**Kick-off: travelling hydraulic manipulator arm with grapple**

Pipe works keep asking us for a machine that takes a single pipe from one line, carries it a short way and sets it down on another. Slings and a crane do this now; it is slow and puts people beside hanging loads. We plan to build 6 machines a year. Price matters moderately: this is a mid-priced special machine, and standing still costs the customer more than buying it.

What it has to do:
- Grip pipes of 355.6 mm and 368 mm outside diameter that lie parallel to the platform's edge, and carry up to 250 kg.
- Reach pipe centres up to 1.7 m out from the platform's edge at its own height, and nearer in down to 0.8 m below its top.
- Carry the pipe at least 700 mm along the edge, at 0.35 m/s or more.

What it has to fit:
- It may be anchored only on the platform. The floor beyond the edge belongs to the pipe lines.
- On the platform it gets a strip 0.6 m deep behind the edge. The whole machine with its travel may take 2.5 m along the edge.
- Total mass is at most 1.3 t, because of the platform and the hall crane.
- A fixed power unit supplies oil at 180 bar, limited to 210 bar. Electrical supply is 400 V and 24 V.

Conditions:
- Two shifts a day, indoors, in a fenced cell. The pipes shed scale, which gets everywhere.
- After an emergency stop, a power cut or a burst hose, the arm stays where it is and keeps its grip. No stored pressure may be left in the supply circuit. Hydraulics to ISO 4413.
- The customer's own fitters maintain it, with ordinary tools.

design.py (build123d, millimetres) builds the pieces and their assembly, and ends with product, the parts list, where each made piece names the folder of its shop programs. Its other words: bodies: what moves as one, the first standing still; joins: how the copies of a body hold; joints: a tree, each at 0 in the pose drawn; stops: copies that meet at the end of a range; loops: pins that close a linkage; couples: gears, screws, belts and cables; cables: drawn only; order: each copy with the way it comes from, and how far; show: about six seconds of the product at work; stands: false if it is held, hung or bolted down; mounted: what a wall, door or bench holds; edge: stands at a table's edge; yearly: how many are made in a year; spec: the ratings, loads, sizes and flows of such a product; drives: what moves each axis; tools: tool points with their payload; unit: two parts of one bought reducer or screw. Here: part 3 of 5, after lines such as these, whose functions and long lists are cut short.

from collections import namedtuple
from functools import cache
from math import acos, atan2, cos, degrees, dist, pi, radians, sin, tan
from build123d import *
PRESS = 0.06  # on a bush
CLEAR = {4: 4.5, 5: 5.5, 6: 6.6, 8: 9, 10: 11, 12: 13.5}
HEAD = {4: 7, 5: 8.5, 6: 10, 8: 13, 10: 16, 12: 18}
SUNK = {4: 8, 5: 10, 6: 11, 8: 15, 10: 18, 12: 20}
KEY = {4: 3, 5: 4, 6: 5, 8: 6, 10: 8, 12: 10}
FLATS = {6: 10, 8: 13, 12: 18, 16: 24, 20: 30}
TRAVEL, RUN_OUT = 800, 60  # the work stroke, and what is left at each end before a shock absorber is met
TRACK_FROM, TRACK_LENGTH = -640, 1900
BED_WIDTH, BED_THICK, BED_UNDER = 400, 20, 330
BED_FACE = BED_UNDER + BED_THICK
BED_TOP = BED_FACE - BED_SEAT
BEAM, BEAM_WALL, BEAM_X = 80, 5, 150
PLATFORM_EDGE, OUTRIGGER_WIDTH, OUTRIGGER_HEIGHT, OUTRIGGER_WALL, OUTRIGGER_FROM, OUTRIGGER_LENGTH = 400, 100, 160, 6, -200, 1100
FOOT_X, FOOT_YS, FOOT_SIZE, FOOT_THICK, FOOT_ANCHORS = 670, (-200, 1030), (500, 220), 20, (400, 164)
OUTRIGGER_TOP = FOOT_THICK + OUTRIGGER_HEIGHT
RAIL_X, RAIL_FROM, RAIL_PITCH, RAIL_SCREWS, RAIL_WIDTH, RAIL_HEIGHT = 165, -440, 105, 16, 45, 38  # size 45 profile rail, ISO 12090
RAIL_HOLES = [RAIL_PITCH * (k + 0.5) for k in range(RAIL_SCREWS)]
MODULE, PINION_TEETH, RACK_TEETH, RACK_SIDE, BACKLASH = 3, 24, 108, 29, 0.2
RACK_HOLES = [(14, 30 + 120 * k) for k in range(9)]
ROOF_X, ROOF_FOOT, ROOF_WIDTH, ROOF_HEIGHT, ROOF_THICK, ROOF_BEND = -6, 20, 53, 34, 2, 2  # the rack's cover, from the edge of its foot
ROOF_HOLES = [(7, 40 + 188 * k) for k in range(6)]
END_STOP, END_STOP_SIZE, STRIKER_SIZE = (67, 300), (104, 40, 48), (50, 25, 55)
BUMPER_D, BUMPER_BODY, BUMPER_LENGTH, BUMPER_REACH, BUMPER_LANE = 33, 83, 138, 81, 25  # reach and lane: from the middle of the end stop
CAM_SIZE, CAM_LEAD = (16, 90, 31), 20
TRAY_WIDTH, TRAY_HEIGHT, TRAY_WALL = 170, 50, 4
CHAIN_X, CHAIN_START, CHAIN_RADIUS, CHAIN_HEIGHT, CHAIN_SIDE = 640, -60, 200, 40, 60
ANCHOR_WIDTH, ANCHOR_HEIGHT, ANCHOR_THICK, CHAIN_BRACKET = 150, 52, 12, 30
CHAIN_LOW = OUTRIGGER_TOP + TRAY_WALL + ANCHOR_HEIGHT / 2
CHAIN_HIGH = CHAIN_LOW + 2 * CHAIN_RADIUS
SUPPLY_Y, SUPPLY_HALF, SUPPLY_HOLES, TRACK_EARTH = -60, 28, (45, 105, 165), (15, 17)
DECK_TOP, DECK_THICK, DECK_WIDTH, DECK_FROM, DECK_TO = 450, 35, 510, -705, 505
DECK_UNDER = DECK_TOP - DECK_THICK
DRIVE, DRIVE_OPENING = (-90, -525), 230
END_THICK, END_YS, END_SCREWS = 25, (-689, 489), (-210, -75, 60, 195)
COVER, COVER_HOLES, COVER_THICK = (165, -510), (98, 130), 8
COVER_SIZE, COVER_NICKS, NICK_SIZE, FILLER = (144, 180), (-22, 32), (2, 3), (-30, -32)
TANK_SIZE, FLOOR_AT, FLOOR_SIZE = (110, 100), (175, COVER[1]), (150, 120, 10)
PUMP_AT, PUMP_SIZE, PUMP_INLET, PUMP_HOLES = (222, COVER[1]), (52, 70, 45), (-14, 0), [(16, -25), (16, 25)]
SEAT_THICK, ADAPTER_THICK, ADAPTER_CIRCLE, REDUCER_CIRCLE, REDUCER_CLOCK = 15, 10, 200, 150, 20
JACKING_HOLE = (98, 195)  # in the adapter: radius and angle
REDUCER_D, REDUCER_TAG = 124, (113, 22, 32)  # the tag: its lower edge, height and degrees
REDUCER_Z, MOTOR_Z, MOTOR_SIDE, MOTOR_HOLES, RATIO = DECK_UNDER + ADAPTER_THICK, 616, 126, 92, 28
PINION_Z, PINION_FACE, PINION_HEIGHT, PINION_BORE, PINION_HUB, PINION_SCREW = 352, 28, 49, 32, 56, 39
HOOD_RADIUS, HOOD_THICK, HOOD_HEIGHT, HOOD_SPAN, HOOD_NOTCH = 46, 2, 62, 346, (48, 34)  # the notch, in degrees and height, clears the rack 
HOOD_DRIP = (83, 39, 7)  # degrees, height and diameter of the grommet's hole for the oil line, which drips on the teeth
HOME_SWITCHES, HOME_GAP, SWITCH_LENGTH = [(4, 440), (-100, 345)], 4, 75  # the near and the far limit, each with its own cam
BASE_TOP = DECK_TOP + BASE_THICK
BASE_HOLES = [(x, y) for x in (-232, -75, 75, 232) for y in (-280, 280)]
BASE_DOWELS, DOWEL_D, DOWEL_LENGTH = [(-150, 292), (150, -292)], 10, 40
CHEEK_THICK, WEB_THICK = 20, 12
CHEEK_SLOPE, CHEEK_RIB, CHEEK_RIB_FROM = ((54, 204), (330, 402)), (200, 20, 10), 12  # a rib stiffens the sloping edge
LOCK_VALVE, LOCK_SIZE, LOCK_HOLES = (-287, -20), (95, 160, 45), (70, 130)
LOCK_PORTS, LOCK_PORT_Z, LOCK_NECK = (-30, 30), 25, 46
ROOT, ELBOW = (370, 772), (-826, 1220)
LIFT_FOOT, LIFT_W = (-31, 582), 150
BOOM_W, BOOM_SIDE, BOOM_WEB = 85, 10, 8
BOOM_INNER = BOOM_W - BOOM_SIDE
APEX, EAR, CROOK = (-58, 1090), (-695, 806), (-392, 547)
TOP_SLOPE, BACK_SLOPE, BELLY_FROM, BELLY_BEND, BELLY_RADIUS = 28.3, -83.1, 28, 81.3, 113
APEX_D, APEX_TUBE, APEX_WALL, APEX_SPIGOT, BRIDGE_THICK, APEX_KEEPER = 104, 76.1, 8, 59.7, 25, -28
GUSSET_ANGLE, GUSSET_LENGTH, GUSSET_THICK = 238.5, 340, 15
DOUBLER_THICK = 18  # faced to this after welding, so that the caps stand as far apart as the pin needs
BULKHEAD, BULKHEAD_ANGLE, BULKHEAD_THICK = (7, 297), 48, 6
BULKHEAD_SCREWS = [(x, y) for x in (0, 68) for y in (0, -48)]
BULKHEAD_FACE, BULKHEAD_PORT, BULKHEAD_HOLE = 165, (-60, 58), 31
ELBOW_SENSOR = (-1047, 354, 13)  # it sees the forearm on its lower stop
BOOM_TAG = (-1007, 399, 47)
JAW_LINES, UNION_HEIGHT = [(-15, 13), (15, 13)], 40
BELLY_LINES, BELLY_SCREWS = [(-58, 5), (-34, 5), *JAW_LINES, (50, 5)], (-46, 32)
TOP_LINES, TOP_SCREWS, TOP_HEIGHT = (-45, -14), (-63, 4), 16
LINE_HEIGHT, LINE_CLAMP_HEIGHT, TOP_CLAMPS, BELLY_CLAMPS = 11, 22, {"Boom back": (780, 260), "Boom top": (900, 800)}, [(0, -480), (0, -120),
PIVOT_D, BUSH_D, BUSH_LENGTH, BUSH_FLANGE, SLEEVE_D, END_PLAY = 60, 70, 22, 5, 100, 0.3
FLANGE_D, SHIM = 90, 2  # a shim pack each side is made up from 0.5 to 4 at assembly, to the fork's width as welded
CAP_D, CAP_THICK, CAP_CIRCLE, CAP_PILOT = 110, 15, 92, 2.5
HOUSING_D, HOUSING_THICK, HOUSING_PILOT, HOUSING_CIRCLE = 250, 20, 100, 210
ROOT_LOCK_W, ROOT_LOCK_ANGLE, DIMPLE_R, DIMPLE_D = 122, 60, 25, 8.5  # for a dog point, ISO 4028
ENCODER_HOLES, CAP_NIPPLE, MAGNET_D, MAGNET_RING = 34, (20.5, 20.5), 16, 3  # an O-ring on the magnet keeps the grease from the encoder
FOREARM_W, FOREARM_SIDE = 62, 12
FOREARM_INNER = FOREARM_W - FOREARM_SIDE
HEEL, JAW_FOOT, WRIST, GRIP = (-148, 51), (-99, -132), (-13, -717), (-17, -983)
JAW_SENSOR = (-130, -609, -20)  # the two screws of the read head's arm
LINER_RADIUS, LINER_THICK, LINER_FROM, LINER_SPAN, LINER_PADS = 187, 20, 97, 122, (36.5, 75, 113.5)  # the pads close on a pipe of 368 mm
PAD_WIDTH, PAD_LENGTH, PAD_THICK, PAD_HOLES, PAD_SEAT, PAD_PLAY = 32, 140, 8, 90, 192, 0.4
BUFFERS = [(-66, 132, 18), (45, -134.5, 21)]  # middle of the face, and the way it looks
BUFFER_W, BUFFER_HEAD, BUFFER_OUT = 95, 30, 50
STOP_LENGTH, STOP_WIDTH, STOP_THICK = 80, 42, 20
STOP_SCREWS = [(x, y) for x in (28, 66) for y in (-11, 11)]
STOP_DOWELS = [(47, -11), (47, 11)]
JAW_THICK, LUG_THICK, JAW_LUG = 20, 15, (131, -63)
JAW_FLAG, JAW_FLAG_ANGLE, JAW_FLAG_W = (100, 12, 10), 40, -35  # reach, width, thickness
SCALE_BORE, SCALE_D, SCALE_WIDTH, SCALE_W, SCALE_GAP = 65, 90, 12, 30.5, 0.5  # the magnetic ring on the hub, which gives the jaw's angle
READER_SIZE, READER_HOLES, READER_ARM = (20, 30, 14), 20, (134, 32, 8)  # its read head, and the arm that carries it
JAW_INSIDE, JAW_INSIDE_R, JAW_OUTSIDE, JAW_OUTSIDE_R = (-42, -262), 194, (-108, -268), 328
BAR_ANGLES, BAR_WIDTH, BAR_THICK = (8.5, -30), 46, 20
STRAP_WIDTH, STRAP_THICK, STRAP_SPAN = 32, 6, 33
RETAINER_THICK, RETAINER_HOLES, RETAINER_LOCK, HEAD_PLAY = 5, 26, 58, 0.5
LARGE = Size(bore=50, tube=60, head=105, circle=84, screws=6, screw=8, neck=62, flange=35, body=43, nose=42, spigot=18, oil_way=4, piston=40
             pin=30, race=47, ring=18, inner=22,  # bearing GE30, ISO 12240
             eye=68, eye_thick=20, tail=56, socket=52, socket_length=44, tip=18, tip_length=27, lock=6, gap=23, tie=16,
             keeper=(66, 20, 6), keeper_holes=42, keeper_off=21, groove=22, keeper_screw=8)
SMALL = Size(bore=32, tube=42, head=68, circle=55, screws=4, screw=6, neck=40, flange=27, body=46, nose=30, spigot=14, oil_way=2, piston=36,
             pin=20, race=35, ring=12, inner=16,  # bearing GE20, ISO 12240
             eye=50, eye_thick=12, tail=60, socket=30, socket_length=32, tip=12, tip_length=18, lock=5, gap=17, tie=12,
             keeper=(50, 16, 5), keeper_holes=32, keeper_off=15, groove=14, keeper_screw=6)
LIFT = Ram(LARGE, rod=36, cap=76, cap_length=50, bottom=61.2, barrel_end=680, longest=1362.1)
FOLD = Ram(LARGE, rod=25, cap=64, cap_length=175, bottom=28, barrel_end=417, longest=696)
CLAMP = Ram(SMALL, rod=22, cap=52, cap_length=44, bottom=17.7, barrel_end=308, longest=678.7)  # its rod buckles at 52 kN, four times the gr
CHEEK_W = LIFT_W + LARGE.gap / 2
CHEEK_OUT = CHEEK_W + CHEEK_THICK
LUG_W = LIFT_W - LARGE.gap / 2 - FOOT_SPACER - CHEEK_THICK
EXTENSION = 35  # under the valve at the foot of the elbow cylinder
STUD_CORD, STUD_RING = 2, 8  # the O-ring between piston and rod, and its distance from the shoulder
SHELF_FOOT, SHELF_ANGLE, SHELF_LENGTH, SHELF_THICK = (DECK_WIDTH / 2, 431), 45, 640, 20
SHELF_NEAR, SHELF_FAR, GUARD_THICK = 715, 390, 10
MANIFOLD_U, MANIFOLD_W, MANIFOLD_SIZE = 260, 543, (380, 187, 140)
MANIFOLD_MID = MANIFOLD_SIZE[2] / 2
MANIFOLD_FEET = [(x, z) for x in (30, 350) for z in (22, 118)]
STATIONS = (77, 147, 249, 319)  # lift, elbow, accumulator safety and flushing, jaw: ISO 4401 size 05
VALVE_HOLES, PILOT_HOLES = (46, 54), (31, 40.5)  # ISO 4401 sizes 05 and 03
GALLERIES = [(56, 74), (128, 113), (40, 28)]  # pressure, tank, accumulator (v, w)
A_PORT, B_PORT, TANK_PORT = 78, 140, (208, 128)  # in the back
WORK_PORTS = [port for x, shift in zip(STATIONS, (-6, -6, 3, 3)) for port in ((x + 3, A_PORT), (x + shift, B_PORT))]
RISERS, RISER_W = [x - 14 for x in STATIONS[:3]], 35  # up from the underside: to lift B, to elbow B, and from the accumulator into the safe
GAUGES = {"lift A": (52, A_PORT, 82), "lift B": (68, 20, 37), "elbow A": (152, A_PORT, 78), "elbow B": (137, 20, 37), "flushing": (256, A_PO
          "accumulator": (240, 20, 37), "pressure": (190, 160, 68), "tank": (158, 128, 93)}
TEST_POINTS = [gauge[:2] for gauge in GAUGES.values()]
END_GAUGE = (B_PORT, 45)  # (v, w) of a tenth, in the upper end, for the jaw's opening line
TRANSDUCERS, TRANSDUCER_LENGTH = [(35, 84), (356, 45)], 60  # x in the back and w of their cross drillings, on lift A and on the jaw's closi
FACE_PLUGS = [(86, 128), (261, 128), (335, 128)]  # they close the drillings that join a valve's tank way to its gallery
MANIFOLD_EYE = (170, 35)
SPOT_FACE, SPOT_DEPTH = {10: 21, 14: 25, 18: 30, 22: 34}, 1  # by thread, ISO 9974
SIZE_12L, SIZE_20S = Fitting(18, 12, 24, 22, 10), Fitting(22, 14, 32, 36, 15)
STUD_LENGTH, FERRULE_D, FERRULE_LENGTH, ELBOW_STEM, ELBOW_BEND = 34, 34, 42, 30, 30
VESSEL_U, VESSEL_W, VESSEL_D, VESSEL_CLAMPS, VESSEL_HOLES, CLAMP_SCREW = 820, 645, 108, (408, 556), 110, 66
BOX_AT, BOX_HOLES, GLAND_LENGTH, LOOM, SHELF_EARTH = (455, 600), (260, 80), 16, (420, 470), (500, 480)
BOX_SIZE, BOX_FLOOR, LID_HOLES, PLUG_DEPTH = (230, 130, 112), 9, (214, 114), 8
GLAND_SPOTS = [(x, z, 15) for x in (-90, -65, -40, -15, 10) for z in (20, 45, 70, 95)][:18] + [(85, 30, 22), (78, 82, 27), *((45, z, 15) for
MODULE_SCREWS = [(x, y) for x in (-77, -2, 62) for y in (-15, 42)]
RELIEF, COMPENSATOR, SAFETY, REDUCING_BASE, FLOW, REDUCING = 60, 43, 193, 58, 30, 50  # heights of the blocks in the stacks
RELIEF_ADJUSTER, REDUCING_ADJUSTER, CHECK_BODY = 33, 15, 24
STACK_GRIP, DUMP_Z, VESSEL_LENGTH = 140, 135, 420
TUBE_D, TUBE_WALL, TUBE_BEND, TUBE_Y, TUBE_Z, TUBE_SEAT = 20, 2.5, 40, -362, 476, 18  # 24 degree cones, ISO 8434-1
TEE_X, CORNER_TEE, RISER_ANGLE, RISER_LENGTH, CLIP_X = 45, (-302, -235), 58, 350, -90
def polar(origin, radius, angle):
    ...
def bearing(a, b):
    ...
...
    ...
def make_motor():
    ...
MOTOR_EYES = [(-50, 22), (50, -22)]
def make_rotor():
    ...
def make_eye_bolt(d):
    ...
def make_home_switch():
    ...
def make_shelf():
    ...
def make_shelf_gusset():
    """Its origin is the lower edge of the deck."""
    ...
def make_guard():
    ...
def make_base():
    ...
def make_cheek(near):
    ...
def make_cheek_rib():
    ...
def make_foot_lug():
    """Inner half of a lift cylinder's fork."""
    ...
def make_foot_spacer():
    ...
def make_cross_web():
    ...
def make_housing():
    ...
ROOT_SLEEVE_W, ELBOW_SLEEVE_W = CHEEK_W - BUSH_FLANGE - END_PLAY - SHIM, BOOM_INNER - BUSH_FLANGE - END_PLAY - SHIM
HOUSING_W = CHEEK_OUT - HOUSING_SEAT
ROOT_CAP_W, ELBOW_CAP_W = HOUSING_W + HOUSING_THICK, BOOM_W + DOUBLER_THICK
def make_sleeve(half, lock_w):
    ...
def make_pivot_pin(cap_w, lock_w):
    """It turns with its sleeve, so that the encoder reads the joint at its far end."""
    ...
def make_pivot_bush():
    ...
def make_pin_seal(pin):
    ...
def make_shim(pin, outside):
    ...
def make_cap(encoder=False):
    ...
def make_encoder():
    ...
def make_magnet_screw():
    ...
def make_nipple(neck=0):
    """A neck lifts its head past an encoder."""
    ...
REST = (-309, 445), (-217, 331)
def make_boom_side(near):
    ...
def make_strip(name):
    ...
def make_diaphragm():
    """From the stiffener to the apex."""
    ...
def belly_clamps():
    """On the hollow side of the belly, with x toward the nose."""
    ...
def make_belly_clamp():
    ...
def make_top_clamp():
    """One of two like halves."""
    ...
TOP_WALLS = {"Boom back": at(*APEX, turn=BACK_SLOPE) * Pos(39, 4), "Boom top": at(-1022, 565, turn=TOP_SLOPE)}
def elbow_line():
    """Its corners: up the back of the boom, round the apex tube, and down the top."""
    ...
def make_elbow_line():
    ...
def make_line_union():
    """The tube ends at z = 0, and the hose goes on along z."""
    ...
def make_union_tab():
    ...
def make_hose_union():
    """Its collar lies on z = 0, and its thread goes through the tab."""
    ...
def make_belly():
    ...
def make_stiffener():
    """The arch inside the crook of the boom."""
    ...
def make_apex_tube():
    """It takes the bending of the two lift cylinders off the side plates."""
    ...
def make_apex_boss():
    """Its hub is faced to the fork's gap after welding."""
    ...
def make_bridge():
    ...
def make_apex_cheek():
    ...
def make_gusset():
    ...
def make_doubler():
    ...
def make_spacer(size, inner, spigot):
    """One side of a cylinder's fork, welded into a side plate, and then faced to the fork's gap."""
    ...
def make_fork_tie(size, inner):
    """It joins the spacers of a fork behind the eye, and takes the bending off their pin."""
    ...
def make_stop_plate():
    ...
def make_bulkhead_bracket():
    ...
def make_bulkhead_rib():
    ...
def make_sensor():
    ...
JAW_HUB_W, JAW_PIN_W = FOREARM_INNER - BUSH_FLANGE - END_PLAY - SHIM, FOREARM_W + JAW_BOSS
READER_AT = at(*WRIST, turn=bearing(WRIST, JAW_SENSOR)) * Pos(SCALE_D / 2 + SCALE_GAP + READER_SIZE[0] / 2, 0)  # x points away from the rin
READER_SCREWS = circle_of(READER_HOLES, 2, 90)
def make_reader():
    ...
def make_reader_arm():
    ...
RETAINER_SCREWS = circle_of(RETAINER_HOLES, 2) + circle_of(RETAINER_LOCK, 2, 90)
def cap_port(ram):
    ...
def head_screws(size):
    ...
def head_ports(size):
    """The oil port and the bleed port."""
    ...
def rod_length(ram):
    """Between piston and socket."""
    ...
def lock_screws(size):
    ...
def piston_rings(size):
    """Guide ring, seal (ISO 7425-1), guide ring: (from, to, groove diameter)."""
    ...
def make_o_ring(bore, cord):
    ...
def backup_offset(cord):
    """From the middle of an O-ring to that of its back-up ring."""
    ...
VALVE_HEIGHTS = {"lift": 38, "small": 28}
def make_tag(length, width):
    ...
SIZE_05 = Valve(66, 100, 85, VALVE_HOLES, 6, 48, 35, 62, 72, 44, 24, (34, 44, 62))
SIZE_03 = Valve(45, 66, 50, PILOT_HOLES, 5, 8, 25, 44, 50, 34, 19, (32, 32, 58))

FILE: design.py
def make_terminal_box():
    """, nor what it holds."""
    length, width, height = BOX_SIZE
    with BuildPart() as box:
        Box(BOX_HOLES[0] + 20, 110, 4, align=LOW)
        with BuildSketch():
            RectangleRounded(length, width, 8)
        extrude(amount=height)
        with BuildSketch(Plane.XY.offset(BOX_FLOOR)):
            RectangleRounded(length - 6, width - 6, 5)
            with Locations(grid(LID_HOLES[0] + 4, LID_HOLES[1] + 4)):
                RectangleRounded(16, 16, 5, mode=CUT)
        extrude(amount=height, mode=CUT)
        for x, z, flats in GLAND_SPOTS:
            extrude(Pos(x, -width / 2, z) * FROM_Y * hexagon(flats), GLAND_LENGTH)
            with Locations(Pos(x, -width / 2 - GLAND_LENGTH, z) * FROM_Y):
                Hole((flats - 9.5) / 2, GLAND_LENGTH + 4)
        with Locations(grid(*BOX_HOLES)):
            Hole(CLEAR[6] / 2)
        with Locations([(x, y, height) for x, y in grid(*LID_HOLES)], [(x, y, BOX_FLOOR) for x, y in MODULE_SCREWS]):
            Hole(4 / 2, 7)
    return box.part


def make_box_lid():
    with BuildPart() as lid:
        with BuildSketch():
            RectangleRounded(*BOX_SIZE[:2], 8)
            with Locations(grid(*LID_HOLES)):
                Circle(CLEAR[4] / 2, mode=CUT)
        extrude(amount=4)
    return lid.part


def make_module(left, right):
    """It stands on the floor of the box, with a plug for each gland that it faces."""
    with BuildPart() as module:
        with Locations(((left + right) / 2, 15)):
            Box(right - left, 72, 4, align=LOW)
            Box(right - left, 30, BOX_SIZE[2] - 18, align=LOW)
        for x, z, flats in GLAND_SPOTS:
            if left < x < right:
                with Locations((x, 0, z - BOX_FLOOR)):
                    Box(flats - 3, 2 * PLUG_DEPTH, flats - 7)
        with Locations([(x, y) for x, y in MODULE_SCREWS if left < x < right]):
            Hole(CLEAR[4] / 2)
    return module.part


# ======== Tubes and fittings
TANK_STUD = MANIFOLD * Pos(*TANK_PORT, SPOT_DEPTH) * FLIP

RISER = ARM * at(TEE_X, TUBE_Z, 62 - TUBE_Y, RISER_ANGLE)


def tube_paths():
    x, y, z = (round(v, 1) for v in spot(TANK_STUD, 0, 0, STUD_LENGTH - TUBE_SEAT))
    return {"rear": [(TEE_X + TUBE_SEAT, TUBE_Y, TUBE_Z), (x, TUBE_Y, TUBE_Z), (x, TUBE_Y, z), (x, y, z)],
            "front": [(TEE_X - TUBE_SEAT, TUBE_Y, TUBE_Z), (CORNER_TEE[0], TUBE_Y, TUBE_Z), (CORNER_TEE[0], CORNER_TEE[1] - TUBE_SEAT, TUBE_Z)]}


def make_bent_tube(which):
    points = [Vector(p) - Vector(tube_paths()[which][0]) for p in tube_paths()[which]]
    with BuildPart() as tube:
        with BuildLine() as path:
            FilletPolyline(*points, radius=TUBE_BEND)
        with BuildSketch(Plane.YZ):
            Circle(TUBE_D / 2)
            Circle(TUBE_D / 2 - TUBE_WALL, mode=CUT)
        sweep(path=path.line)
    return tube.part


def make_riser():
    with BuildPart() as tube:
        revolve(profile((TUBE_D - 2 * TUBE_WALL, 0), (TUBE_D, 0), (TUBE_D, RISER_LENGTH), (TUBE_D - 2 * TUBE_WALL, RISER_LENGTH)), Axis.Z)
    return tube.part


def make_union(legs, stem=None):
    """A cone fitting with a nut on each leg; stem is a plain end that goes into another."""
    turns = {"+x": TO_X, "-x": FROM_X, "+y": TO_Y, "-y": FROM_Y, "-z": FLIP}
    with BuildPart() as union:
        Box(28, 28, 28)
        for leg in legs:
            with Locations(turns[leg]):
                Cylinder(13, 24, align=LOW)
            extrude(turns[leg] * hexagon(SIZE_20S.nut, 24), 20)
        if stem:
            with Locations(turns[stem]):
                Cylinder(TUBE_D / 2, 62 - TUBE_SEAT, align=LOW)
        Box(17, 17, 17, mode=CUT)
        with Locations([turns[leg] for leg in legs + ([stem] if stem else [])]):
            Cylinder(TUBE_D / 2 - TUBE_WALL, 50, align=LOW, mode=CUT)
        with Locations([turns[leg] * Pos(0, 0, TUBE_SEAT) for leg in legs]):
            Cylinder(TUBE_D / 2, 30, align=LOW, mode=CUT)
    return union.part


def make_tube_clip():
    height = TUBE_Z - DECK_TOP
    with BuildPart() as clip:
        Box(30, 58, height + 18, align=LOW)
        with BuildSketch(Plane.YZ):
            SlotOverall(2 * height + TUBE_D, TUBE_D, 90)
        extrude(amount=15, both=True, mode=CUT)
        with Locations([(0, y - TUBE_Y, height + 18) for _, y in CLIP_SCREWS]):
            CounterBoreHole(CLEAR[6] / 2, SUNK[6] / 2, 6)
    return clip.part


def make_bulkhead_union(thread):
    """Its collar lies on z = 0, and its thread goes through the plate."""
    with BuildPart() as union:
        revolve(profile((0, -thread), (30, -thread, 1), (30, 0), (32, 0), (32, 40), (FERRULE_D, 40), (FERRULE_D, 85, 2), (0, 85)), Axis.Z)
        extrude(hexagon(41), 10)
        extrude(hexagon(SIZE_20S.nut, 18), 22)
        Hole(15 / 2)
    return union.part


def make_spare_coupling():
    with BuildPart() as coupling:
        add(make_bulkhead_union(22))
        with Locations((0, 0, -18)):
            Cylinder(15 / 2, 10, align=LOW)  # its poppet
    return coupling.part


def make_earth_stud():
    with BuildPart() as stud:
        revolve(profile((0, -6), (6, -6, 0.6), (6, 24, 0.6), (0, 24)), Axis.Z)
        extrude(hexagon(10), 22)
    return stud.part


def make_supply_socket():
    with BuildPart() as socket:
        revolve(profile((0, -24), (30, -24, 1), (30, 0), (42, 0), (42, 6), (34, 6), (34, 50, 2), (0, 50)), Axis.Z)
    return socket.part


# ======== Standard parts
@cache
def make_cap_screw(d, length):
    with BuildPart() as screw:
        revolve(profile((0, -length), (d, -length, 0.6), (d, 0), (HEAD[d], 0), (HEAD[d], d, d / 10), (0, d)), Axis.Z)
        extrude(hexagon(KEY[d], d), -0.55 * d, mode=CUT)
    return screw.part


@cache
def make_hex_bolt(d, length):
    with BuildPart() as bolt:
        revolve(profile((0, -length), (d, -length, 0.6), (d, 0), (0, 0)), Axis.Z)
        extrude(hexagon(FLATS[d]), {6: 4, 8: 5.3, 12: 7.5}[d])
    return bolt.part


@cache
def make_sunk_screw(length):
    with BuildPart() as screw:
        revolve(profile((0, -length), (6, -length, 0.6), (6, -3.72), (13.44, 0), (0, 0)), Axis.Z)
        extrude(hexagon(4), -2.6, mode=CUT)
    return screw.part


@cache
def make_set_screw(d, length):
    with BuildPart() as screw:
        revolve(profile((0, -length), (d, -length, 0.6), (d, 0), (0, 0)), Axis.Z)
        extrude(hexagon(d / 2), -0.4 * length, mode=CUT)
    return screw.part


def make_lock_nut(size):
    flats = FLATS[size.stud]
    with BuildPart() as nut:
        extrude(hexagon(flats), 0.75 * size.nut)
        Cylinder(0.47 * flats, size.nut, align=LOW)
        Hole(size.stud / 2)
    return nut.part


def make_dog_screw():
    with BuildPart() as screw:
        revolve(profile((0, -25), (DIMPLE_D - 0.1, -25, 0.3), (DIMPLE_D - 0.1, -19), (12, -19, 0.6), (12, 0), (0, 0)), Axis.Z)
        extrude(hexagon(6), -8, mode=CUT)
    return screw.part


@cache
def make_nut(d, flats, height):
    with BuildPart() as nut:
        extrude(hexagon(flats), height)
        Hole(d / 2)
    return nut.part


def make_spring_pin(d, length):
    with BuildPart() as pin:
        revolve(profile((d - 3, 0), (d + PRESS, 0, 0.8), (d + PRESS, length, 0.8), (d - 3, length)), Axis.Z)
    return pin.part


# ======== Where the copies stand
def pair(frame, w):
    """Near and far, each looking outward."""
    return [frame * Pos(0, 0, w), frame * Pos(0, 0, -w) * FLIP]


def plates(frame, inner, thick):
    return [frame * Pos(0, 0, inner), frame * Pos(0, 0, -inner - thick)]


def on(frames, points, z=0, turn=Location()):
    return [frame * Pos(x, y, z) * turn for frame in (frames if isinstance(frames, list) else [frames]) for x, y in points]


def up(frames, z, turn=Location()):
    return on(frames, [(0, 0)], z, turn)


def fork(frame, pin, w, turn, inward=False):
    """The face that carries a cylinder pin's keeper."""
    return frame * at(*pin, w, turn) * Rot(0, 180 * ((w < 0) != inward), 0)


Fitted = namedtuple("Fitted", "name ram frame foot top length shoulder piston")


def fitted(name, ram, foot, top, w, port):
    angle, length = bearing(foot, top), dist(foot, top)
    flat = ARM * at(*foot, w, angle)
    frame = flat * TO_X * Rot(0, 0, {"near": 180, "far": 0, "left": 90, "right": -90}[port])
    shoulder = length - ram.size.tail - ram.size.socket_length
    return Fitted(name, ram, frame, flat, ARM * at(*top, w, angle + 180), length, shoulder, shoulder - rod_length(ram) - ram.size.piston)


RAMS = [fitted("Lift", LIFT, LIFT_FOOT, in_plane(BOOM, APEX), LIFT_W, "near"), fitted("Lift", LIFT, LIFT_FOOT, in_plane(BOOM, APEX), -LIFT_W, "far"),
        fitted("Elbow", FOLD, in_plane(BOOM, EAR), in_plane(FOREARM, HEEL), 0, "right"), fitted("Jaw", CLAMP, in_plane(FOREARM, JAW_FOOT), in_plane(JAW, JAW_LUG), 0, "left")]
CAP_PORTS = [r.frame * Pos(0, 0, r.ram.size.tail) * cap_port(r.ram) for r in RAMS]
HEAD_PORTS = [[r.frame * Pos(0, 0, r.ram.barrel_end) * port for port in head_ports(r.ram.size)] for r in RAMS]
FORKS = {LARGE: [fork(ARM, LIFT_FOOT, LUG_W, 180, True), fork(BOOM, APEX, CHEEK_OUT, APEX_KEEPER), fork(ARM, LIFT_FOOT, -LUG_W, 180, True), fork(BOOM, APEX, -CHEEK_OUT, APEX_KEEPER),
                 fork(BOOM, EAR, -BOOM_W, 180 + TOP_SLOPE), fork(FOREARM, HEEL, FOREARM_W, 180)],
         SMALL: [fork(FOREARM, JAW_FOOT, FOREARM_W, 0), fork(JAW, JAW_LUG, -JAW_THICK / 2 - LUG_THICK, 180)]}
HEAD_PORTS[2].reverse()  # the elbow cylinder is bled at the top
HOLDING_VALVES = [CAP_PORTS[2] * Pos(0, 0, EXTENSION), HEAD_PORTS[2][0] * Rot(0, 0, -90), HEAD_PORTS[3][0] * Rot(0, 0, 180), CAP_PORTS[3]]  # the last locks the grip
WORLD, DRIVE_AXIS, ROOT_AXIS, ELBOW_AXIS = Location(), Pos(*DRIVE), ARM * at(*ROOT), ARM * at(*ELBOW)
CAPS = pair(ROOT_AXIS, ROOT_CAP_W) + pair(ELBOW_AXIS, ELBOW_CAP_W)
BUSHES = pair(ROOT_AXIS, CHEEK_W) + pair(ELBOW_AXIS, BOOM_INNER)
ROOT_PIN, ELBOW_PIN, WRIST_AXIS = BOOM * Rot(0, 0, ROOT_LOCK_ANGLE), FOREARM * Rot(0, 0, 90), FOREARM * at(*WRIST)
STOP_PLATES = [place for stop in STOPS for place in pair(ELBOW_AXIS * stop, BOOM_W)]
HOLDERS = [place for x, y, way in BUFFERS for place in pair(FOREARM * at(x, y, turn=way) * Pos(-BUFFER_OUT, 0), FOREARM_W)]
BRACKET = BOOM * at(*BULKHEAD, BOOM_W, BULKHEAD_ANGLE)
SUPPLY = Pos(CHAIN_X + SUPPLY_HOLES[1], SUPPLY_Y, OUTRIGGER_TOP + TRAY_HEIGHT + SUPPLY_HALF) * Rot(0, 0, 180) * ARM
CHAIN_ENDS = [Pos(CHAIN_X, CHAIN_START + TRAVEL / 2, CHAIN_LOW) * ARM, Pos(CHAIN_X, CHAIN_START, CHAIN_HIGH) * ARM]  # fixed and moving
STOP_AT = Pos(*END_STOP, BED_FACE)
LINER = FOREARM * at(*GRIP, -PAD_LENGTH / 2, LINER_FROM)
BARS = [JAW * at(*JAW_INSIDE, turn=angle) * Pos(JAW_INSIDE_R, 0) * FROM_X for angle in BAR_ANGLES]
PADS = [LINER * Rot(0, 0, angle) * Pos(PAD_SEAT, 0, PAD_LENGTH / 2) * FROM_X for angle in LINER_PADS] + BARS
SENSORS = [BOOM * at(*ELBOW_SENSOR[:2], BOOM_INNER, ELBOW_SENSOR[2]), FOREARM * at(*JAW_SENSOR[:2], FOREARM_INNER, JAW_SENSOR[2])]
READER = FOREARM * READER_AT * Pos(0, 0, FOREARM_INNER - READER_ARM[2])
STACKS = [MANIFOLD * Pos(x, MANIFOLD_SIZE[1], MANIFOLD_MID) * TO_Y for x in STATIONS]
VALVES = {SIZE_05: up(STACKS[:2], RELIEF + COMPENSATOR), SIZE_03: up(STACKS[2], SAFETY) + up(STACKS[3], REDUCING_BASE + FLOW + REDUCING)}
COILS = {valve: [place * Rot(0, 0, turn) * Pos(0, -valve.length / 2, valve.spool) * FROM_Y for place in places for turn in (0, 180)] for valve, places in VALVES.items()}
DUMP_COIL = STACKS[2] * Pos(0, -65, DUMP_Z) * FROM_Y
FACE = MANIFOLD * Pos(0, 0, MANIFOLD_SIZE[2])
VESSEL = SHELF * Pos(VESSEL_U, 254, VESSEL_W) * TO_Y
BANDS = [SHELF * Pos(VESSEL_U, v, VESSEL_W) * TO_Y * Rot(0, 0, 90) for v in VESSEL_CLAMPS]
BOX = SHELF * Pos(BOX_AT[0], -SHELF_THICK, BOX_AT[1]) * FROM_Y
GLANDS = [BOX * Pos(x, -BOX_SIZE[1] / 2, z) * FROM_Y for x, z, _ in GLAND_SPOTS]
LOCK = Pos(*LOCK_VALVE, BASE_TOP)
PUMP = Pos(*PUMP_AT, DECK_UNDER - FLOOR_SIZE[2])
HOOD = at(*DRIVE, DECK_UNDER - HOOD_HEIGHT, 180 - HOOD_SPAN / 2)
STRIKER_OFF, CAM_OFF = BUMPER_REACH + RUN_OUT + STRIKER_SIZE[1] / 2, CAM_LEAD + CAM_SIZE[1] / 2
WORK_STUDS = [MANIFOLD * Pos(x, v, SPOT_DEPTH) * FLIP for x, v in WORK_PORTS]
SUPPLY_STUDS = [MANIFOLD * Pos(MANIFOLD_SIZE[0] - SPOT_DEPTH, v, w) * TO_X for v, w in GALLERIES]
LOCK_STUDS = [LOCK * Pos(LOCK_SIZE[0] / 2, y, LOCK_PORT_Z) * TO_X for y in LOCK_PORTS]
RISER_UNION = RISER * Pos(RISER_LENGTH + 2 * TUBE_SEAT, 0)
HOSE_ELBOWS = [stud * Pos(0, 0, STUD_LENGTH + neck - TUBE_SEAT) * Rot(0, 0, -90) for stud, neck in zip(LOCK_STUDS, (0, LOCK_NECK))] + [RISER_UNION * Pos(TUBE_SEAT, 0) * TO_X]

PLACES = {
    "Track foot": [Pos(FOOT_X, y, 0) for y in FOOT_YS],
    "Outrigger": [Pos(OUTRIGGER_FROM, y, FOOT_THICK + OUTRIGGER_HEIGHT / 2) * TO_X for y in FOOT_YS],
    "Track post": [Pos(x, y, OUTRIGGER_TOP) for y in FOOT_YS for x in (-BEAM_X, BEAM_X)],
    "Track beam": [Pos(x, TRACK_FROM, BED_UNDER - BEAM / 2) * TO_Y for x in (-BEAM_X, BEAM_X)],
    "Track bed": [Pos(0, 0, BED_UNDER)],
    "Chain tray": [Pos(CHAIN_X, FOOT_YS[1] + OUTRIGGER_WIDTH / 2, OUTRIGGER_TOP) * FROM_Y],
    "Chain anchor": CHAIN_ENDS[:1], "Chain driver": CHAIN_ENDS[1:],
    "Chain bracket": up(CHAIN_ENDS, 0, FLIP),
    "Chain screw": on(CHAIN_ENDS, circle_of(2 * CHAIN_SIDE, 2), ANCHOR_THICK),
    "Supply plate": [SUPPLY],
    "Rail": [Pos(x, RAIL_FROM, BED_TOP) for x in (-RAIL_X, RAIL_X)],
    "Rail screw": [Pos(x, RAIL_FROM + y, BED_TOP + RAIL_HEIGHT - 17) for x in (-RAIL_X, RAIL_X) for y in RAIL_HOLES],
    "Rail cap": [Pos(x, RAIL_FROM + y, BED_TOP + RAIL_HEIGHT) for x in (-RAIL_X, RAIL_X) for y in RAIL_HOLES],
    "Rack": [RACK],
    "Rack screw": on(RACK, RACK_HOLES, RACK_SIDE - 9),
    "Rack cover": [ROOF], "Rack cover screw": on(ROOF, ROOF_HOLES, ROOF_THICK),
    "End stop": [STOP_AT],
    "Bumper": up([STOP_AT * seat for seat in bumper_seats()], BUMPER_REACH),
    "Bumper nut": up([STOP_AT * seat for seat in bumper_seats()], -END_STOP_SIZE[1] / 2, FLIP),
    "Striker": [Pos(END_STOP[0] + x, END_STOP[1] + y, DECK_UNDER) for x, y in ((-BUMPER_LANE, -STRIKER_OFF - TRAVEL), (BUMPER_LANE, STRIKER_OFF))],
    "Limit cam": [Pos(x, y + off, BED_FACE) for (x, y), off in zip(HOME_SWITCHES, (-CAM_OFF, TRAVEL + CAM_OFF))],
    "Bulkhead union": on(SUPPLY, [(x, 0) for x in SUPPLY_HOLES[1:]], BULKHEAD_THICK),
    "Spare coupling": [BRACKET * Pos(BULKHEAD_FACE, *BULKHEAD_PORT) * FROM_X],
    "Earth stud": [SUPPLY * Pos(*TRACK_EARTH, BULKHEAD_THICK), SHELF * Pos(SHELF_EARTH[0], -SHELF_THICK, SHELF_EARTH[1]) * FROM_Y],
    "Supply socket": on(SUPPLY, [(SUPPLY_HOLES[0], 0)], BULKHEAD_THICK),
    "Bulkhead nut": on(SUPPLY, [(x, 0) for x in SUPPLY_HOLES], 0, FLIP) + [BRACKET * Pos(BULKHEAD_FACE + BULKHEAD_THICK, *BULKHEAD_PORT) * TO_X],
    "Guide block": on(WORLD, BLOCKS, BED_TOP),
    "Block screw": on(WORLD, BLOCK_SCREWS, DECK_TOP - 11),
    "Deck": [Pos(0, 0, DECK_UNDER)],
    "End plate": [ARM * Pos(0, DECK_UNDER, -y - END_THICK / 2) for y in END_YS],
    "End plate screw": [Pos(x, y, DECK_TOP - 15) for y in END_YS for x in END_SCREWS],
    "Drive seat": up(DRIVE_AXIS, DECK_UNDER - SEAT_THICK),
    "Adapter": up(DRIVE_AXIS, DECK_UNDER),
    "Pinion hood": [HOOD], "Hood grommet": [HOOD * Rot(0, 0, HOOD_DRIP[0]) * Pos(HOOD_RADIUS + HOOD_THICK / 2, 0, HOOD_DRIP[1]) * TO_X],
    "Dust plug": on(DRIVE_AXIS, [polar((0, 0), *JACKING_HOLE)], REDUCER_Z),
    "Reducer tag": [at(*DRIVE, REDUCER_Z + REDUCER_TAG[0], -90 - REDUCER_TAG[2] / 2)],
    "Adapter screw": on(DRIVE_AXIS, circle_of(ADAPTER_CIRCLE, 6), REDUCER_Z),
    "Reducer": up(DRIVE_AXIS, REDUCER_Z), "Reducer output": up(DRIVE_AXIS, REDUCER_Z), "Reducer input": up(DRIVE_AXIS, REDUCER_Z),
    "Reducer screw": on(DRIVE_AXIS, circle_of(REDUCER_CIRCLE, 4, REDUCER_CLOCK), REDUCER_Z + 12),
    "Motor": up(DRIVE_AXIS, MOTOR_Z), "Motor rotor": up(DRIVE_AXIS, MOTOR_Z),
    "Motor key": on(DRIVE_AXIS, [(8, 0)], MOTOR_Z - 45),
    "Motor screw": on(DRIVE_AXIS, grid(MOTOR_HOLES, MOTOR_HOLES), MOTOR_Z + 12),
    "Motor eye": on(DRIVE_AXIS, MOTOR_EYES, MOTOR_Z + 230),
    "Pinion": up(DRIVE_AXIS, PINION_Z),
    "Key": on(DRIVE_AXIS, [(11, 0)], PINION_Z + 5),
    "Pinion screw": on(DRIVE_AXIS, [(27, 0)], PINION_Z + PINION_SCREW, TO_X),
    "Cover": [Pos(*COVER, DECK_TOP)],
    "Cover bolt": on(Pos(*COVER), grid(*COVER_HOLES), DECK_TOP + COVER_THICK),
    "Filler cap": on(Pos(*COVER), [FILLER], DECK_TOP + COVER_THICK),
    "Tank floor": [Pos(*FLOOR_AT, DECK_UNDER - FLOOR_SIZE[2])], "Oil pump": [PUMP], "Pump screw": on(PUMP, PUMP_HOLES, -12, FLIP),
    "Home switch": on(WORLD, HOME_SWITCHES, BED_FACE + CAM_SIZE[2] + HOME_GAP + SWITCH_LENGTH), "Switch nut": on(WORLD, HOME_SWITCHES, DECK_TOP),
    "Shelf": [SHELF * FROM_Y],
    "Shelf gusset": [ARM * Pos(SHELF_FOOT[0], DECK_UNDER, w) for w in (590, 418)],
    "Guard": up(SHELF, SHELF_NEAR),
    "Pedestal base": [Pos(0, 0, DECK_TOP)],
    "Base screw": on(WORLD, BASE_HOLES, BASE_TOP - 12),
    "Base dowel": on(WORLD, BASE_DOWELS, BASE_TOP - DOWEL_LENGTH),
    "Cheek": pair(PEDESTAL, CHEEK_W)[:1], "Far cheek": pair(PEDESTAL, CHEEK_W)[1:],
    "Cheek rib": plates(PEDESTAL * at(*CHEEK_SLOPE[0], turn=bearing(*CHEEK_SLOPE)) * Pos(CHEEK_RIB_FROM, 0), CHEEK_OUT, CHEEK_RIB[2]),
    "Foot lug": plates(PEDESTAL, LUG_W, CHEEK_THICK),
    "Foot spacer": up(pair(ARM * at(*LIFT_FOOT), LUG_W + CHEEK_THICK), 0, FLIP),
    "Cross web": [Pos(110, 0, BASE_TOP) * FROM_X, Pos(225, 0, BASE_TOP + 15) * Rot(0, -45, 0)],
    "Root housing": pair(ROOT_AXIS, HOUSING_W),
    "Housing screw": on(pair(ROOT_AXIS, HOUSING_W), circle_of(HOUSING_CIRCLE, 6), HOUSING_THICK - 12),
    "Pivot bush": BUSHES,
    "Pivot seal": up(BUSHES, 4 - BUSH_FLANGE),
    "Pivot shim": pair(ROOT_AXIS, ROOT_SLEEVE_W) + pair(ELBOW_AXIS, ELBOW_SLEEVE_W),
    "Magnet seal": up(CAPS[1::2], MAGNET_RING),
    "Root cap": CAPS[:1], "Elbow cap": CAPS[2:3], "Encoder cap": CAPS[1::2],
    "Cap screw": on(CAPS, circle_of(CAP_CIRCLE, 4), CAP_THICK - 8),
    "Grease nipple": up(CAPS[::2], CAP_THICK - 8) + up(WRIST_AXIS, -JAW_PIN_W, FLIP),
    "Long nipple": on(CAPS[1::2], [CAP_NIPPLE], CAP_THICK),
    "Encoder": up(CAPS[1::2], CAP_THICK),
    "Encoder screw": on(CAPS[1::2], circle_of(ENCODER_HOLES, 2), CAP_THICK + 18),
    "Encoder magnet": up(CAPS[1::2], -CAP_PILOT - END_PLAY),
    "Root sleeve": [ROOT_PIN], "Root pin": [ROOT_PIN], "Elbow sleeve": [ELBOW_PIN], "Elbow pin": [ELBOW_PIN],
    "Pin lock screw": [pin * Pos(DIMPLE_R + 25, 0, w) * TO_X for pin, w in ((ROOT_PIN, ROOT_LOCK_W), (ELBOW_PIN, 0))],
    "Boom near side": up(BOOM, BOOM_INNER), "Boom far side": up(BOOM, -BOOM_W),
    "Boom tag": [BOOM * at(*BOOM_TAG[:2], BOOM_W, BOOM_TAG[2])],
    "Boom top": [BOOM * TOP_WALLS["Boom top"] * TO_Y],
    "Boom back": [BOOM * TOP_WALLS["Boom back"] * TO_Y],
    "Boom belly": [BOOM * at(*CROOK, -BOOM_INNER, BELLY_FROM)],
    "Boom nose": [BOOM * at(-985, 470, turn=105) * TO_Y],
    "Stiffener": [BOOM * at(*CROOK, -BOOM_INNER, -26)],
    "Diaphragm": [BOOM * at(*CROOK, turn=bearing(CROOK, APEX)) * Pos(279, -BOOM_WEB / 2) * TO_Y],
    "Rest pad": [BOOM * at(*REST[1], turn=bearing(REST[1], REST[0])) * Pos(4, 0) * TO_Y],
    "Apex tube": [BOOM * at(*APEX, -BOOM_INNER)],
    "Apex boss": pair(BOOM * at(*APEX), BOOM_W),
    "Apex bridge": plates(BOOM * at(*APEX, turn=-27), CHEEK_W - BRIDGE_THICK, BRIDGE_THICK),
    "Apex cheek": plates(BOOM * at(*APEX, turn=APEX_KEEPER), CHEEK_W, CHEEK_THICK),
    "Apex gusset": on(pair(BOOM * at(*APEX, turn=GUSSET_ANGLE), BOOM_W), [(APEX_D / 2, GUSSET_THICK / 2)], 0, FROM_Y),
    "Doubler": plates(ELBOW_AXIS, BOOM_W, DOUBLER_THICK),
    "Ear spacer": pair(BOOM * at(*EAR), BOOM_INNER),
    "Ear tie": [RAMS[2].foot * Rot(0, 0, 180) * FROM_Y],
    "Stop plate": STOP_PLATES,
    "Stop screw": on(STOP_PLATES, STOP_SCREWS, STOP_THICK - 9),
    "Stop dowel": on(STOP_PLATES, STOP_DOWELS, -9),
    "Bulkhead bracket": [BRACKET],
    "Bulkhead rib": [BRACKET * Pos(BULKHEAD_FACE, -21, BULKHEAD_THICK) * FROM_Y],
    "Bracket screw": on(BRACKET, BULKHEAD_SCREWS, BULKHEAD_THICK),
    "Sensor": up(SENSORS[0], 0, FLIP),
    "Reader arm": [READER], "Jaw reader": up(READER, 0, FLIP), "Reader screw": on(READER, READER_SCREWS, -READER_SIZE[2], FLIP),
    "Sensor screw": on(SENSORS[0], sensor_holes(0, 0, 0), BOOM_SIDE) + on(SENSORS[1], sensor_holes(0, 0, 0), FOREARM_SIDE),
    "Forearm side": plates(FOREARM, FOREARM_INNER, FOREARM_SIDE),
    "Forearm front": [FOREARM * at(-186, -5, turn=-89) * TO_Y],
    "Forearm back": [FOREARM * at(-155, -200, turn=-72) * TO_Y],
    "Heel spacer": pair(FOREARM * at(*HEEL), FOREARM_INNER),
    "Jaw foot spacer": pair(FOREARM * at(*JAW_FOOT), FOREARM_INNER),
    "Jaw foot tie": [RAMS[3].foot * Rot(0, 0, 180) * FROM_Y],
    "Liner": [LINER],
    "Pad": PADS,
    "Pad screw": on(PADS, circle_of(PAD_HOLES, 2), PAD_THICK - 0.53),
    "Jaw boss": pair(WRIST_AXIS, FOREARM_W),
    "Buffer holder": HOLDERS,
    "Buffer": on(HOLDERS, [(BUFFER_OUT, 0)], BUFFER_W - FOREARM_W, TO_X),
    "Buffer nut": up(HOLDERS, BUFFER_W - FOREARM_W, TO_X),
    "Jaw pin": [WRIST_AXIS],
    "Retainer": up(WRIST_AXIS, -JAW_PIN_W, FLIP),
    "Retainer screw": on(WRIST_AXIS, RETAINER_SCREWS, -JAW_PIN_W - RETAINER_THICK, FLIP),
    "Jaw plate": up(JAW, -JAW_THICK / 2),
    "Jaw hub": [JAW], "Jaw scale": up(JAW, SCALE_W), "Jaw flag": up(JAW, JAW_FLAG_W, Rot(0, 0, JAW_FLAG_ANGLE)),
    "Jaw bush": up(pair(JAW, JAW_HUB_W), 0, FLIP),
    "Jaw seal": up(pair(JAW, JAW_HUB_W), BUSH_FLANGE - 4),
    "Jaw shim": pair(WRIST_AXIS, FOREARM_INNER - SHIM),
    "Near lug": up(JAW, JAW_THICK / 2), "Far lug": up(JAW, -JAW_THICK / 2 - LUG_THICK),
    "Pad bar": BARS,
    "Jaw strap": [JAW * at(*JAW_OUTSIDE, -STRAP_WIDTH / 2, -4.5)],
    "Foot pin": FORKS[LARGE][:4], "Ear pin": FORKS[LARGE][4:5], "Heel pin": FORKS[LARGE][5:], "Jaw foot pin": FORKS[SMALL][:1], "Lug pin": FORKS[SMALL][1:],
    "Lift valve": CAP_PORTS[:2], "Lift banjo bolt": up(CAP_PORTS[:2], VALVE_HEIGHTS["lift"] + 5),
    "Holding valve": HOLDING_VALVES, "Banjo bolt": up(HOLDING_VALVES, VALVE_HEIGHTS["small"] + 5),
    "Port extension": CAP_PORTS[2:3],
    "Port elbow": [HEAD_PORTS[0][0], HEAD_PORTS[1][0]],
    "Bleed plug": [ports[1] for ports in HEAD_PORTS],
    "Line clip": [r.frame * Pos(0, 0, 365) for r in RAMS[:2]],
    "Manifold": [MANIFOLD],

    "Manifold screw": [MANIFOLD * Pos(x, -SHELF_THICK, w) * FROM_Y for x, w in MANIFOLD_FEET],
    "Gallery plug": [MANIFOLD * Pos(0, v, w) * FROM_X for v, w in GALLERIES[:2]],
    "Drilling plug": [MANIFOLD * Pos(GAUGES["pressure"][0], MANIFOLD_SIZE[1], MANIFOLD_MID) * TO_Y, *(MANIFOLD * Pos(x, 0, RISER_W) * FROM_Y for x in RISERS)],
    "Cross plug": [MANIFOLD * Pos(x, A_PORT, w) * turn for (_, w), x, turn in zip(TRANSDUCERS, (0, MANIFOLD_SIZE[0]), (FROM_X, TO_X))],
    "Transducer": [MANIFOLD * Pos(x, A_PORT, SPOT_DEPTH) * FLIP for x, _ in TRANSDUCERS],
    "Face plug": on(FACE, FACE_PLUGS, -SPOT_DEPTH),
    "Test coupling": on(FACE, TEST_POINTS, -SPOT_DEPTH) + [MANIFOLD * Pos(MANIFOLD_SIZE[0] - SPOT_DEPTH, *END_GAUGE) * TO_X],
    "Port tag": on(FACE, [(x, v + 22) for x, v in TEST_POINTS]) + [FACE * Pos(x, MANIFOLD_SIZE[1], -4) * TO_Y for x in (20, 170, 204, 345)],
    "Valve tag": on(FACE, [(43, 167), (118, 167)]) + [STACKS[3] * Pos(46, -35)], "Safety tag": on(FACE, [(229, 163)]),
    "Rating plate": on(FACE, [(342, 168)]),
    "Manifold eye": [MANIFOLD * Pos(0, *MANIFOLD_EYE) * FROM_X * Rot(0, 0, 90)],
    "Hose stud": WORK_STUDS[2:] + SUPPLY_STUDS[2:], "Large hose stud": WORK_STUDS[:2] + SUPPLY_STUDS[1:2], "Inlet check valve": SUPPLY_STUDS[:1],
    "Tube stud": [TANK_STUD, LOCK_STUDS[0]], "Long tube stud": LOCK_STUDS[1:], "Hose elbow": HOSE_ELBOWS,
    "Relief plate": STACKS[:1], "Elbow relief plate": STACKS[1:2], "Compensator plate": up(STACKS[:2], RELIEF), "Safety block": STACKS[2:3],
    "Reducing base": STACKS[3:], "Flow plate": up(STACKS[3], REDUCING_BASE, Rot(0, 0, 180)), "Reducing plate": up(STACKS[3], REDUCING_BASE + FLOW),
    "Adjuster cap": on([*STACKS[:2], STACKS[0] * Rot(0, 0, 180)], [(0, -62)], RELIEF_ADJUSTER, FROM_Y) + on(STACKS[3], [(0, -55)], REDUCING_BASE + FLOW + REDUCING_ADJUSTER, FROM_Y),
    "Stack screw": on(STACKS[:3], grid(*VALVE_HOLES), STACK_GRIP),
    "Reducing base screw": on(STACKS[3], grid(*VALVE_HOLES), REDUCING_BASE - 8),
    "Short pilot screw": on(VALVES[SIZE_03][0], grid(*PILOT_HOLES), SIZE_03.height - SIZE_03.sink),
    "Long pilot screw": on(VALVES[SIZE_03][1], grid(*PILOT_HOLES), SIZE_03.height - SIZE_03.sink),
    "Dump coil": [DUMP_COIL], "Dump knob": up(DUMP_COIL, 44),
    "Lock valve": [LOCK], "Lock coil": on(LOCK, [(0, -38), (0, 38)], 45), "Lock valve screw": on(LOCK, grid(*LOCK_HOLES), 36),
    "Accumulator": [VESSEL], "Gas cap": up(VESSEL, VESSEL_LENGTH),
    "Vessel clamp": BANDS, "Band screw": on(BANDS, [(CLAMP_SCREW, 14)], 0, TO_Y),
    "Clamp screw": on(SHELF, [(VESSEL_U + side * VESSEL_HOLES / 2, v) for v in VESSEL_CLAMPS for side in (-1, 1)], SHELF_NEAR + GUARD_THICK - 0.03),
    "Terminal box": [BOX], "Box screw": on(BOX, grid(*BOX_HOLES), 4), "Box lid": up(BOX, BOX_SIZE[2]), "Lid screw": on(BOX, grid(*LID_HOLES), BOX_SIZE[2] + 4),
    "Valve controller": up(BOX, BOX_FLOOR), "Power terminals": up(BOX, BOX_FLOOR), "Module screw": on(BOX, MODULE_SCREWS, BOX_FLOOR + 4),
    "Rear tube": [Pos(tube_paths()["rear"][0])], "Front tube": [Pos(tube_paths()["front"][0])], "Riser tube": [RISER * Pos(TUBE_SEAT, 0) * TO_X],
    "Tee": [Pos(TEE_X, TUBE_Y, TUBE_Z), at(*CORNER_TEE, TUBE_Z, 90) * TO_Y], "Swivel elbow": [RISER], "Straight union": [RISER_UNION],
    "Tube clip": [Pos(CLIP_X, TUBE_Y, DECK_TOP)], "Tube clip screw": on(WORLD, CLIP_SCREWS, TUBE_Z + 12),
}
BELLY_SEATS = [PLACES["Boom belly"][0] * clamp for clamp in belly_clamps()]
TOP_SEATS = [PLACES[name][0] * Pos(x, 0, BOOM_WEB) for name, places in TOP_CLAMPS.items() for x in places]
UNION_TAB = BELLY_SEATS[2] * Pos(190, 0) * FROM_X
UNIONS = on(UNION_TAB, [(UNION_HEIGHT, y) for y, _ in JAW_LINES], 0, FLIP)
LINE_ENDS = [at(*end, turn=bearing(before, end)) * TO_X for end, before in (elbow_line()[:2], elbow_line()[:-3:-1])]
PLACES |= {"Belly clamp": BELLY_SEATS, "Union tab": [UNION_TAB], "Hose union": UNIONS, "Union nut": up(UNIONS, -BULKHEAD_THICK, FLIP),
           "Line clamp screw": on(BELLY_SEATS, [(0, y) for y in BELLY_SCREWS], LINE_CLAMP_HEIGHT - 4),
           "Top clamp": TOP_SEATS + up(TOP_SEATS, 2 * TOP_HEIGHT, Rot(0, 180, 0)), "Top clamp screw": on(TOP_SEATS, [(0, y) for y in TOP_SCREWS], 2 * TOP_HEIGHT),
           "Elbow line": [BOOM * Pos(0, 0, -y) for y in TOP_LINES], "Line union": [BOOM * Pos(0, 0, -y) * end for y in TOP_LINES for end in LINE_ENDS]}
for name, valve in (("Main", SIZE_05), ("Pilot", SIZE_03)):
    PLACES |= {f"{name} valve": VALVES[valve], f"{name} pole tube": COILS[valve], f"{name} coil": COILS[valve], f"{name} coil nut": up(COILS[valve], valve.coil_length),
               f"{name} plug": on(COILS[valve], [(0, valve.coil / 2 + 6)], valve.coil_length / 2)}
for name, size in (("Large", LARGE), ("Small", SMALL)):
    rams = [r for r in RAMS if r.ram.size is size]
    ends, pistons = [end for r in rams for end in (r.foot, r.top)], [r.frame * Pos(0, 0, r.piston) for r in rams]
    faces, sockets = [r.frame * Pos(0, 0, r.ram.barrel_end) for r in rams], [r.frame * Pos(0, 0, r.shoulder) for r in rams]
    PLACES |= {f"{name} eye": up(ends, -size.eye_thick / 2), f"{name} outer ring": ends, f"{name} inner ring": ends, f"{name} flange": faces,
               f"{name} head ring": up(faces, -size.spigot / 2), f"{name} head screw": on(faces, head_screws(size), size.body),
               f"{name} piston": pistons, f"{name} piston seal": pistons, f"{name} piston nut": up(pistons, 0, FLIP), f"{name} stud ring": up(pistons, size.piston - STUD_RING),
               f"{name} head backup": up(faces, backup_offset(size.cord) - size.spigot / 2),
               f"{name} stud backup": [piston * Pos(0, 0, size.piston - STUD_RING + side * backup_offset(STUD_CORD)) for piston in pistons for side in (-1, 1)],
               f"{name} guide ring": [piston * Pos(0, 0, low) for piston in pistons for low, _, _ in piston_rings(size)[::2]],
               f"{name} socket": sockets, f"{name} lock screw": [socket * place * Pos(0, 0, (size.socket - size.tip) / 2 - 1) for socket in sockets for place in lock_screws(size)],
               f"{name} keeper": FORKS[size], f"{name} keeper bolt": on(FORKS[size], keeper_holes(size, (0, 0), 0), size.keeper[2])}
for name in ("Lift", "Elbow", "Jaw"):
    rams = [r for r in RAMS if r.name == name]
    faces = [r.frame * Pos(0, 0, r.ram.barrel_end) for r in rams]
    PLACES |= {f"{name} end cap": [r.frame * Pos(0, 0, r.ram.size.tail) for r in rams], f"{name} barrel": [r.frame * Pos(0, 0, r.ram.size.tail + r.ram.cap_length) for r in rams],
               f"{name} rod": [r.frame * Pos(0, 0, r.shoulder) for r in rams], f"{name} head": faces, f"{name} rod guide": faces, f"{name} rod seal": faces, f"{name} wiper": faces}

# What each cylinder pin passes through
GRIPS = {"Foot pin": CHEEK_OUT - LUG_W, "Ear pin": 2 * BOOM_W - 5, "Heel pin": 2 * FOREARM_W, "Jaw foot pin": 2 * FOREARM_W, "Lug pin": JAW_THICK + 2 * LUG_THICK}


def laid(name, piece):
    return [place * piece for place in PLACES[name]]


if __name__ == "__main__":
    assembly = Compound(children=[
        *laid("Track foot", make_foot()),  # Track foot
        *laid("Outrigger", make_outrigger()),  # Outrigger
        *laid("Track post", make_post()),  # Track post
        *laid("Track beam", make_beam()),  # Track beam
        *laid("Track bed", make_bed()),  # Track bed
        *laid("Chain tray", make_tray()),  # Chain tray
        *laid("Chain anchor", make_chain_anchor()),  # Chain anchor
        *laid("Chain driver", make_chain_driver()),  # Chain driver
        *laid("Chain bracket", make_chain_bracket()),  # Chain bracket
        *laid("Chain screw", make_cap_screw(6, 25)),  # Chain screw
        *laid("Supply plate", make_supply_plate()),  # Supply plate
        *laid("Rail", make_rail()),  # Rail
        *laid("Rail screw", make_cap_screw(12, 35)),  # Rail screw
        *laid("Rail cap", make_rail_cap()),  # Rail cap
        *laid("Rack", make_rack()),  # Rack
        *laid("Rack screw", make_cap_screw(8, 35)),  # Rack screw
        *laid("Rack cover", make_rack_cover()),  # Rack cover
        *laid("Rack cover screw", make_cap_screw(5, 12)),  # Rack cover screw
        *laid("End stop", make_end_stop()),  # End stop
        *laid("Bumper", make_bumper()),  # Bumper
        *laid("Bumper nut", make_nut(BUMPER_D, 38, 7)),  # Bumper nut
        *laid("Limit cam", make_limit_cam()),  # Limit cam
        *laid("Bulkhead union", make_bulkhead_union(38)),  # Bulkhead union
        *laid("Spare coupling", make_spare_coupling()),  # Spare coupling
        *laid("Earth stud", make_earth_stud()),  # Earth stud
        *laid("Supply socket", make_supply_socket()),  # Supply socket
        *laid("Bulkhead nut", make_nut(30, 41, 12)),  # Bulkhead nut
        *laid("Guide block", make_guide_block()),  # Guide block
        *laid("Block screw", make_cap_screw(10, 40)),  # Block screw
        *laid("Deck", make_deck()),  # Deck
        *laid("Striker", make_striker()),  # Striker
        *laid("End plate", make_end_plate()),  # End plate
        *laid("End plate screw", make_cap_screw(8, 35)),  # End plate screw
        *laid("Drive seat", make_drive_seat()),  # Drive seat
        *laid("Adapter", make_adapter()),  # Adapter
        *laid("Pinion hood", make_pinion_hood()),  # Pinion hood
        *laid("Hood grommet", make_grommet()),  # Hood grommet
        *laid("Dust plug", make_dust_plug()),  # Dust plug
        *laid("Adapter screw", make_cap_screw(10, 25)),  # Adapter screw
        *laid("Reducer", make_reducer()),  # Reducer
        *laid("Reducer output", make_reducer_output()),  # Reducer output
        *laid("Reducer input", make_reducer_input()),  # Reducer input
        *laid("Reducer screw", make_cap_screw(8, 20)),  # Reducer screw
        *laid("Reducer tag", make_reducer_tag()),  # Reducer tag
        *laid("Motor", make_motor()),  # Motor
        *laid("Motor rotor", make_rotor()),  # Motor rotor
        *laid("Motor key", make_key(8, 7, 32)),  # Motor key
        *laid("Motor screw", make_cap_screw(8, 25)),  # Motor screw
        *laid("Motor eye", make_eye_bolt(6)),  # Motor eye
        *laid("Pinion", make_pinion()),  # Pinion
        *laid("Key", make_key(10, 8, 40)),  # Key
        *laid("Pinion screw", make_set_screw(8, 8)),  # Pinion screw
        *laid("Cover", make_cover()),  # Cover
        *laid("Cover bolt", make_hex_bolt(12, 25)),  # Cover bolt
        *laid("Filler cap", make_filler_cap()),  # Filler cap
        *laid("Tank floor", make_tank_floor()),  # Tank floor
        *laid("Oil pump", make_oil_pump()),  # Oil pump
        *laid("Pump screw", make_cap_screw(5, 20)),  # Pump screw
        *laid("Home switch", make_home_switch()),  # Home switch
        *laid("Switch nut", make_nut(18, 24, 4)),  # Switch nut
        *laid("Shelf", make_shelf()),  # Shelf
        *laid("Shelf gusset", make_shelf_gusset()),  # Shelf gusset
        *laid("Guard", make_guard()),  # Guard
        *laid("Pedestal base", make_base()),  # Pedestal base
        *laid("Base screw", make_cap_screw(12, 30)),  # Base screw
        *laid("Base dowel", make_spring_pin(DOWEL_D, DOWEL_LENGTH)),  # Base dowel
        *laid("Cheek", make_cheek(near=True)),  # Cheek
        *laid("Far cheek", make_cheek(near=False)),  # Far cheek
        *laid("Cheek rib", make_cheek_rib()),  # Cheek rib
        *laid("Foot lug", make_foot_lug()),  # Foot lug
        *laid("Foot spacer", make_foot_spacer()),  # Foot spacer
        *laid("Cross web", make_cross_web()),  # Cross web
        *laid("Root housing", make_housing()),  # Root housing
        *laid("Housing screw", make_cap_screw(12, 25)),  # Housing screw
        *laid("Pivot bush", make_pivot_bush()),  # Pivot bush
        *laid("Pivot seal", make_pin_seal(PIVOT_D)),  # Pivot seal
        *laid("Pivot shim", make_shim(PIVOT_D, FLANGE_D)),  # Pivot shim
        *laid("Root cap", make_cap()),  # Root cap
        *laid("Elbow cap", make_cap()),  # Elbow cap
        *laid("Encoder cap", make_cap(encoder=True)),  # Encoder cap
        *laid("Magnet seal", make_o_ring(MAGNET_D, STUD_CORD)),  # Magnet seal
        *laid("Cap screw", make_cap_screw(8, 20)),  # Cap screw
        *laid("Grease nipple", make_nipple()),  # Grease nipple
        *laid("Long nipple", make_nipple(neck=25)),  # Long nipple
        *laid("Encoder", make_encoder()),  # Encoder
        *laid("Encoder screw", make_cap_screw(4, 25)),  # Encoder screw
        *laid("Encoder magnet", make_magnet_screw()),  # Encoder magnet
        *laid("Root sleeve", make_sleeve(ROOT_SLEEVE_W, ROOT_LOCK_W)),  # Root sleeve
        *laid("Root pin", make_pivot_pin(ROOT_CAP_W, ROOT_LOCK_W)),  # Root pin
        *laid("Elbow sleeve", make_sleeve(ELBOW_SLEEVE_W, 0)),  # Elbow sleeve
        *laid("Elbow pin", make_pivot_pin(ELBOW_CAP_W, 0)),  # Elbow pin
        *laid("Pin lock screw", make_dog_screw()),  # Pin lock screw
        *laid("Boom near side", make_boom_side(near=True)),  # Boom near side
        *laid("Boom far side", make_boom_side(near=False)),  # Boom far side
        *laid("Boom tag", make_tag(46, 14)),  # Boom tag
        *laid("Boom top", make_strip("Boom top")),  # Boom top
        *laid("Boom back", make_strip("Boom back")),  # Boom back
        *laid("Boom belly", make_belly()),  # Boom belly
        *laid("Boom nose", make_strip("Boom nose")),  # Boom nose
        *laid("Stiffener", make_stiffener()),  # Stiffener
        *laid("Diaphragm", make_diaphragm()),  # Diaphragm
        *laid("Rest pad", make_strip("Rest pad")),  # Rest pad
        *laid("Apex tube", make_apex_tube()),  # Apex tube
        *laid("Apex boss", make_apex_boss()),  # Apex boss
        *laid("Apex bridge", make_bridge()),  # Apex bridge
        *laid("Apex cheek", make_apex_cheek()),  # Apex cheek
        *laid("Apex gusset", make_gusset()),  # Apex gusset
        *laid("Doubler", make_doubler()),  # Doubler
        *laid("Ear spacer", make_spacer(LARGE, BOOM_INNER, 5)),  # Ear spacer
        *laid("Ear tie", make_fork_tie(LARGE, BOOM_INNER)),  # Ear tie
        *laid("Stop plate", make_stop_plate()),  # Stop plate
        *laid("Stop screw", make_cap_screw(8, 20)),  # Stop screw
        *laid("Stop dowel", make_spring_pin(8, 28)),  # Stop dowel
        *laid("Bulkhead bracket", make_bulkhead_bracket()),  # Bulkhead bracket
        *laid("Bulkhead rib", make_bulkhead_rib()),  # Bulkhead rib
        *laid("Bracket screw", make_cap_screw(8, 16)),  # Bracket screw
        *laid("Belly clamp", make_belly_clamp()),  # Belly clamp
        *laid("Top clamp", make_top_clamp()),  # Top clamp
        *laid("Top clamp screw", make_cap_screw(6, 40)),  # Top clamp screw
        *laid("Elbow line", make_elbow_line()),  # Elbow line
        *laid("Line union", make_line_union()),  # Line union
        *laid("Line clamp screw", make_cap_screw(6, 25)),  # Line clamp screw
        *laid("Union tab", make_union_tab()),  # Union tab
        *laid("Hose union", make_hose_union()),  # Hose union
        *laid("Union nut", make_nut(18, 24, 6)),  # Union nut
        *laid("Sensor", make_sensor()),  # Sensor
        *laid("Sensor screw", make_cap_screw(6, 20)),  # Sensor screw
        *laid("Reader arm", make_reader_arm()),  # Reader arm
        *laid("Jaw reader", make_reader()),  # Jaw reader
        *laid("Reader screw", make_cap_screw(4, 20)),  # Reader screw
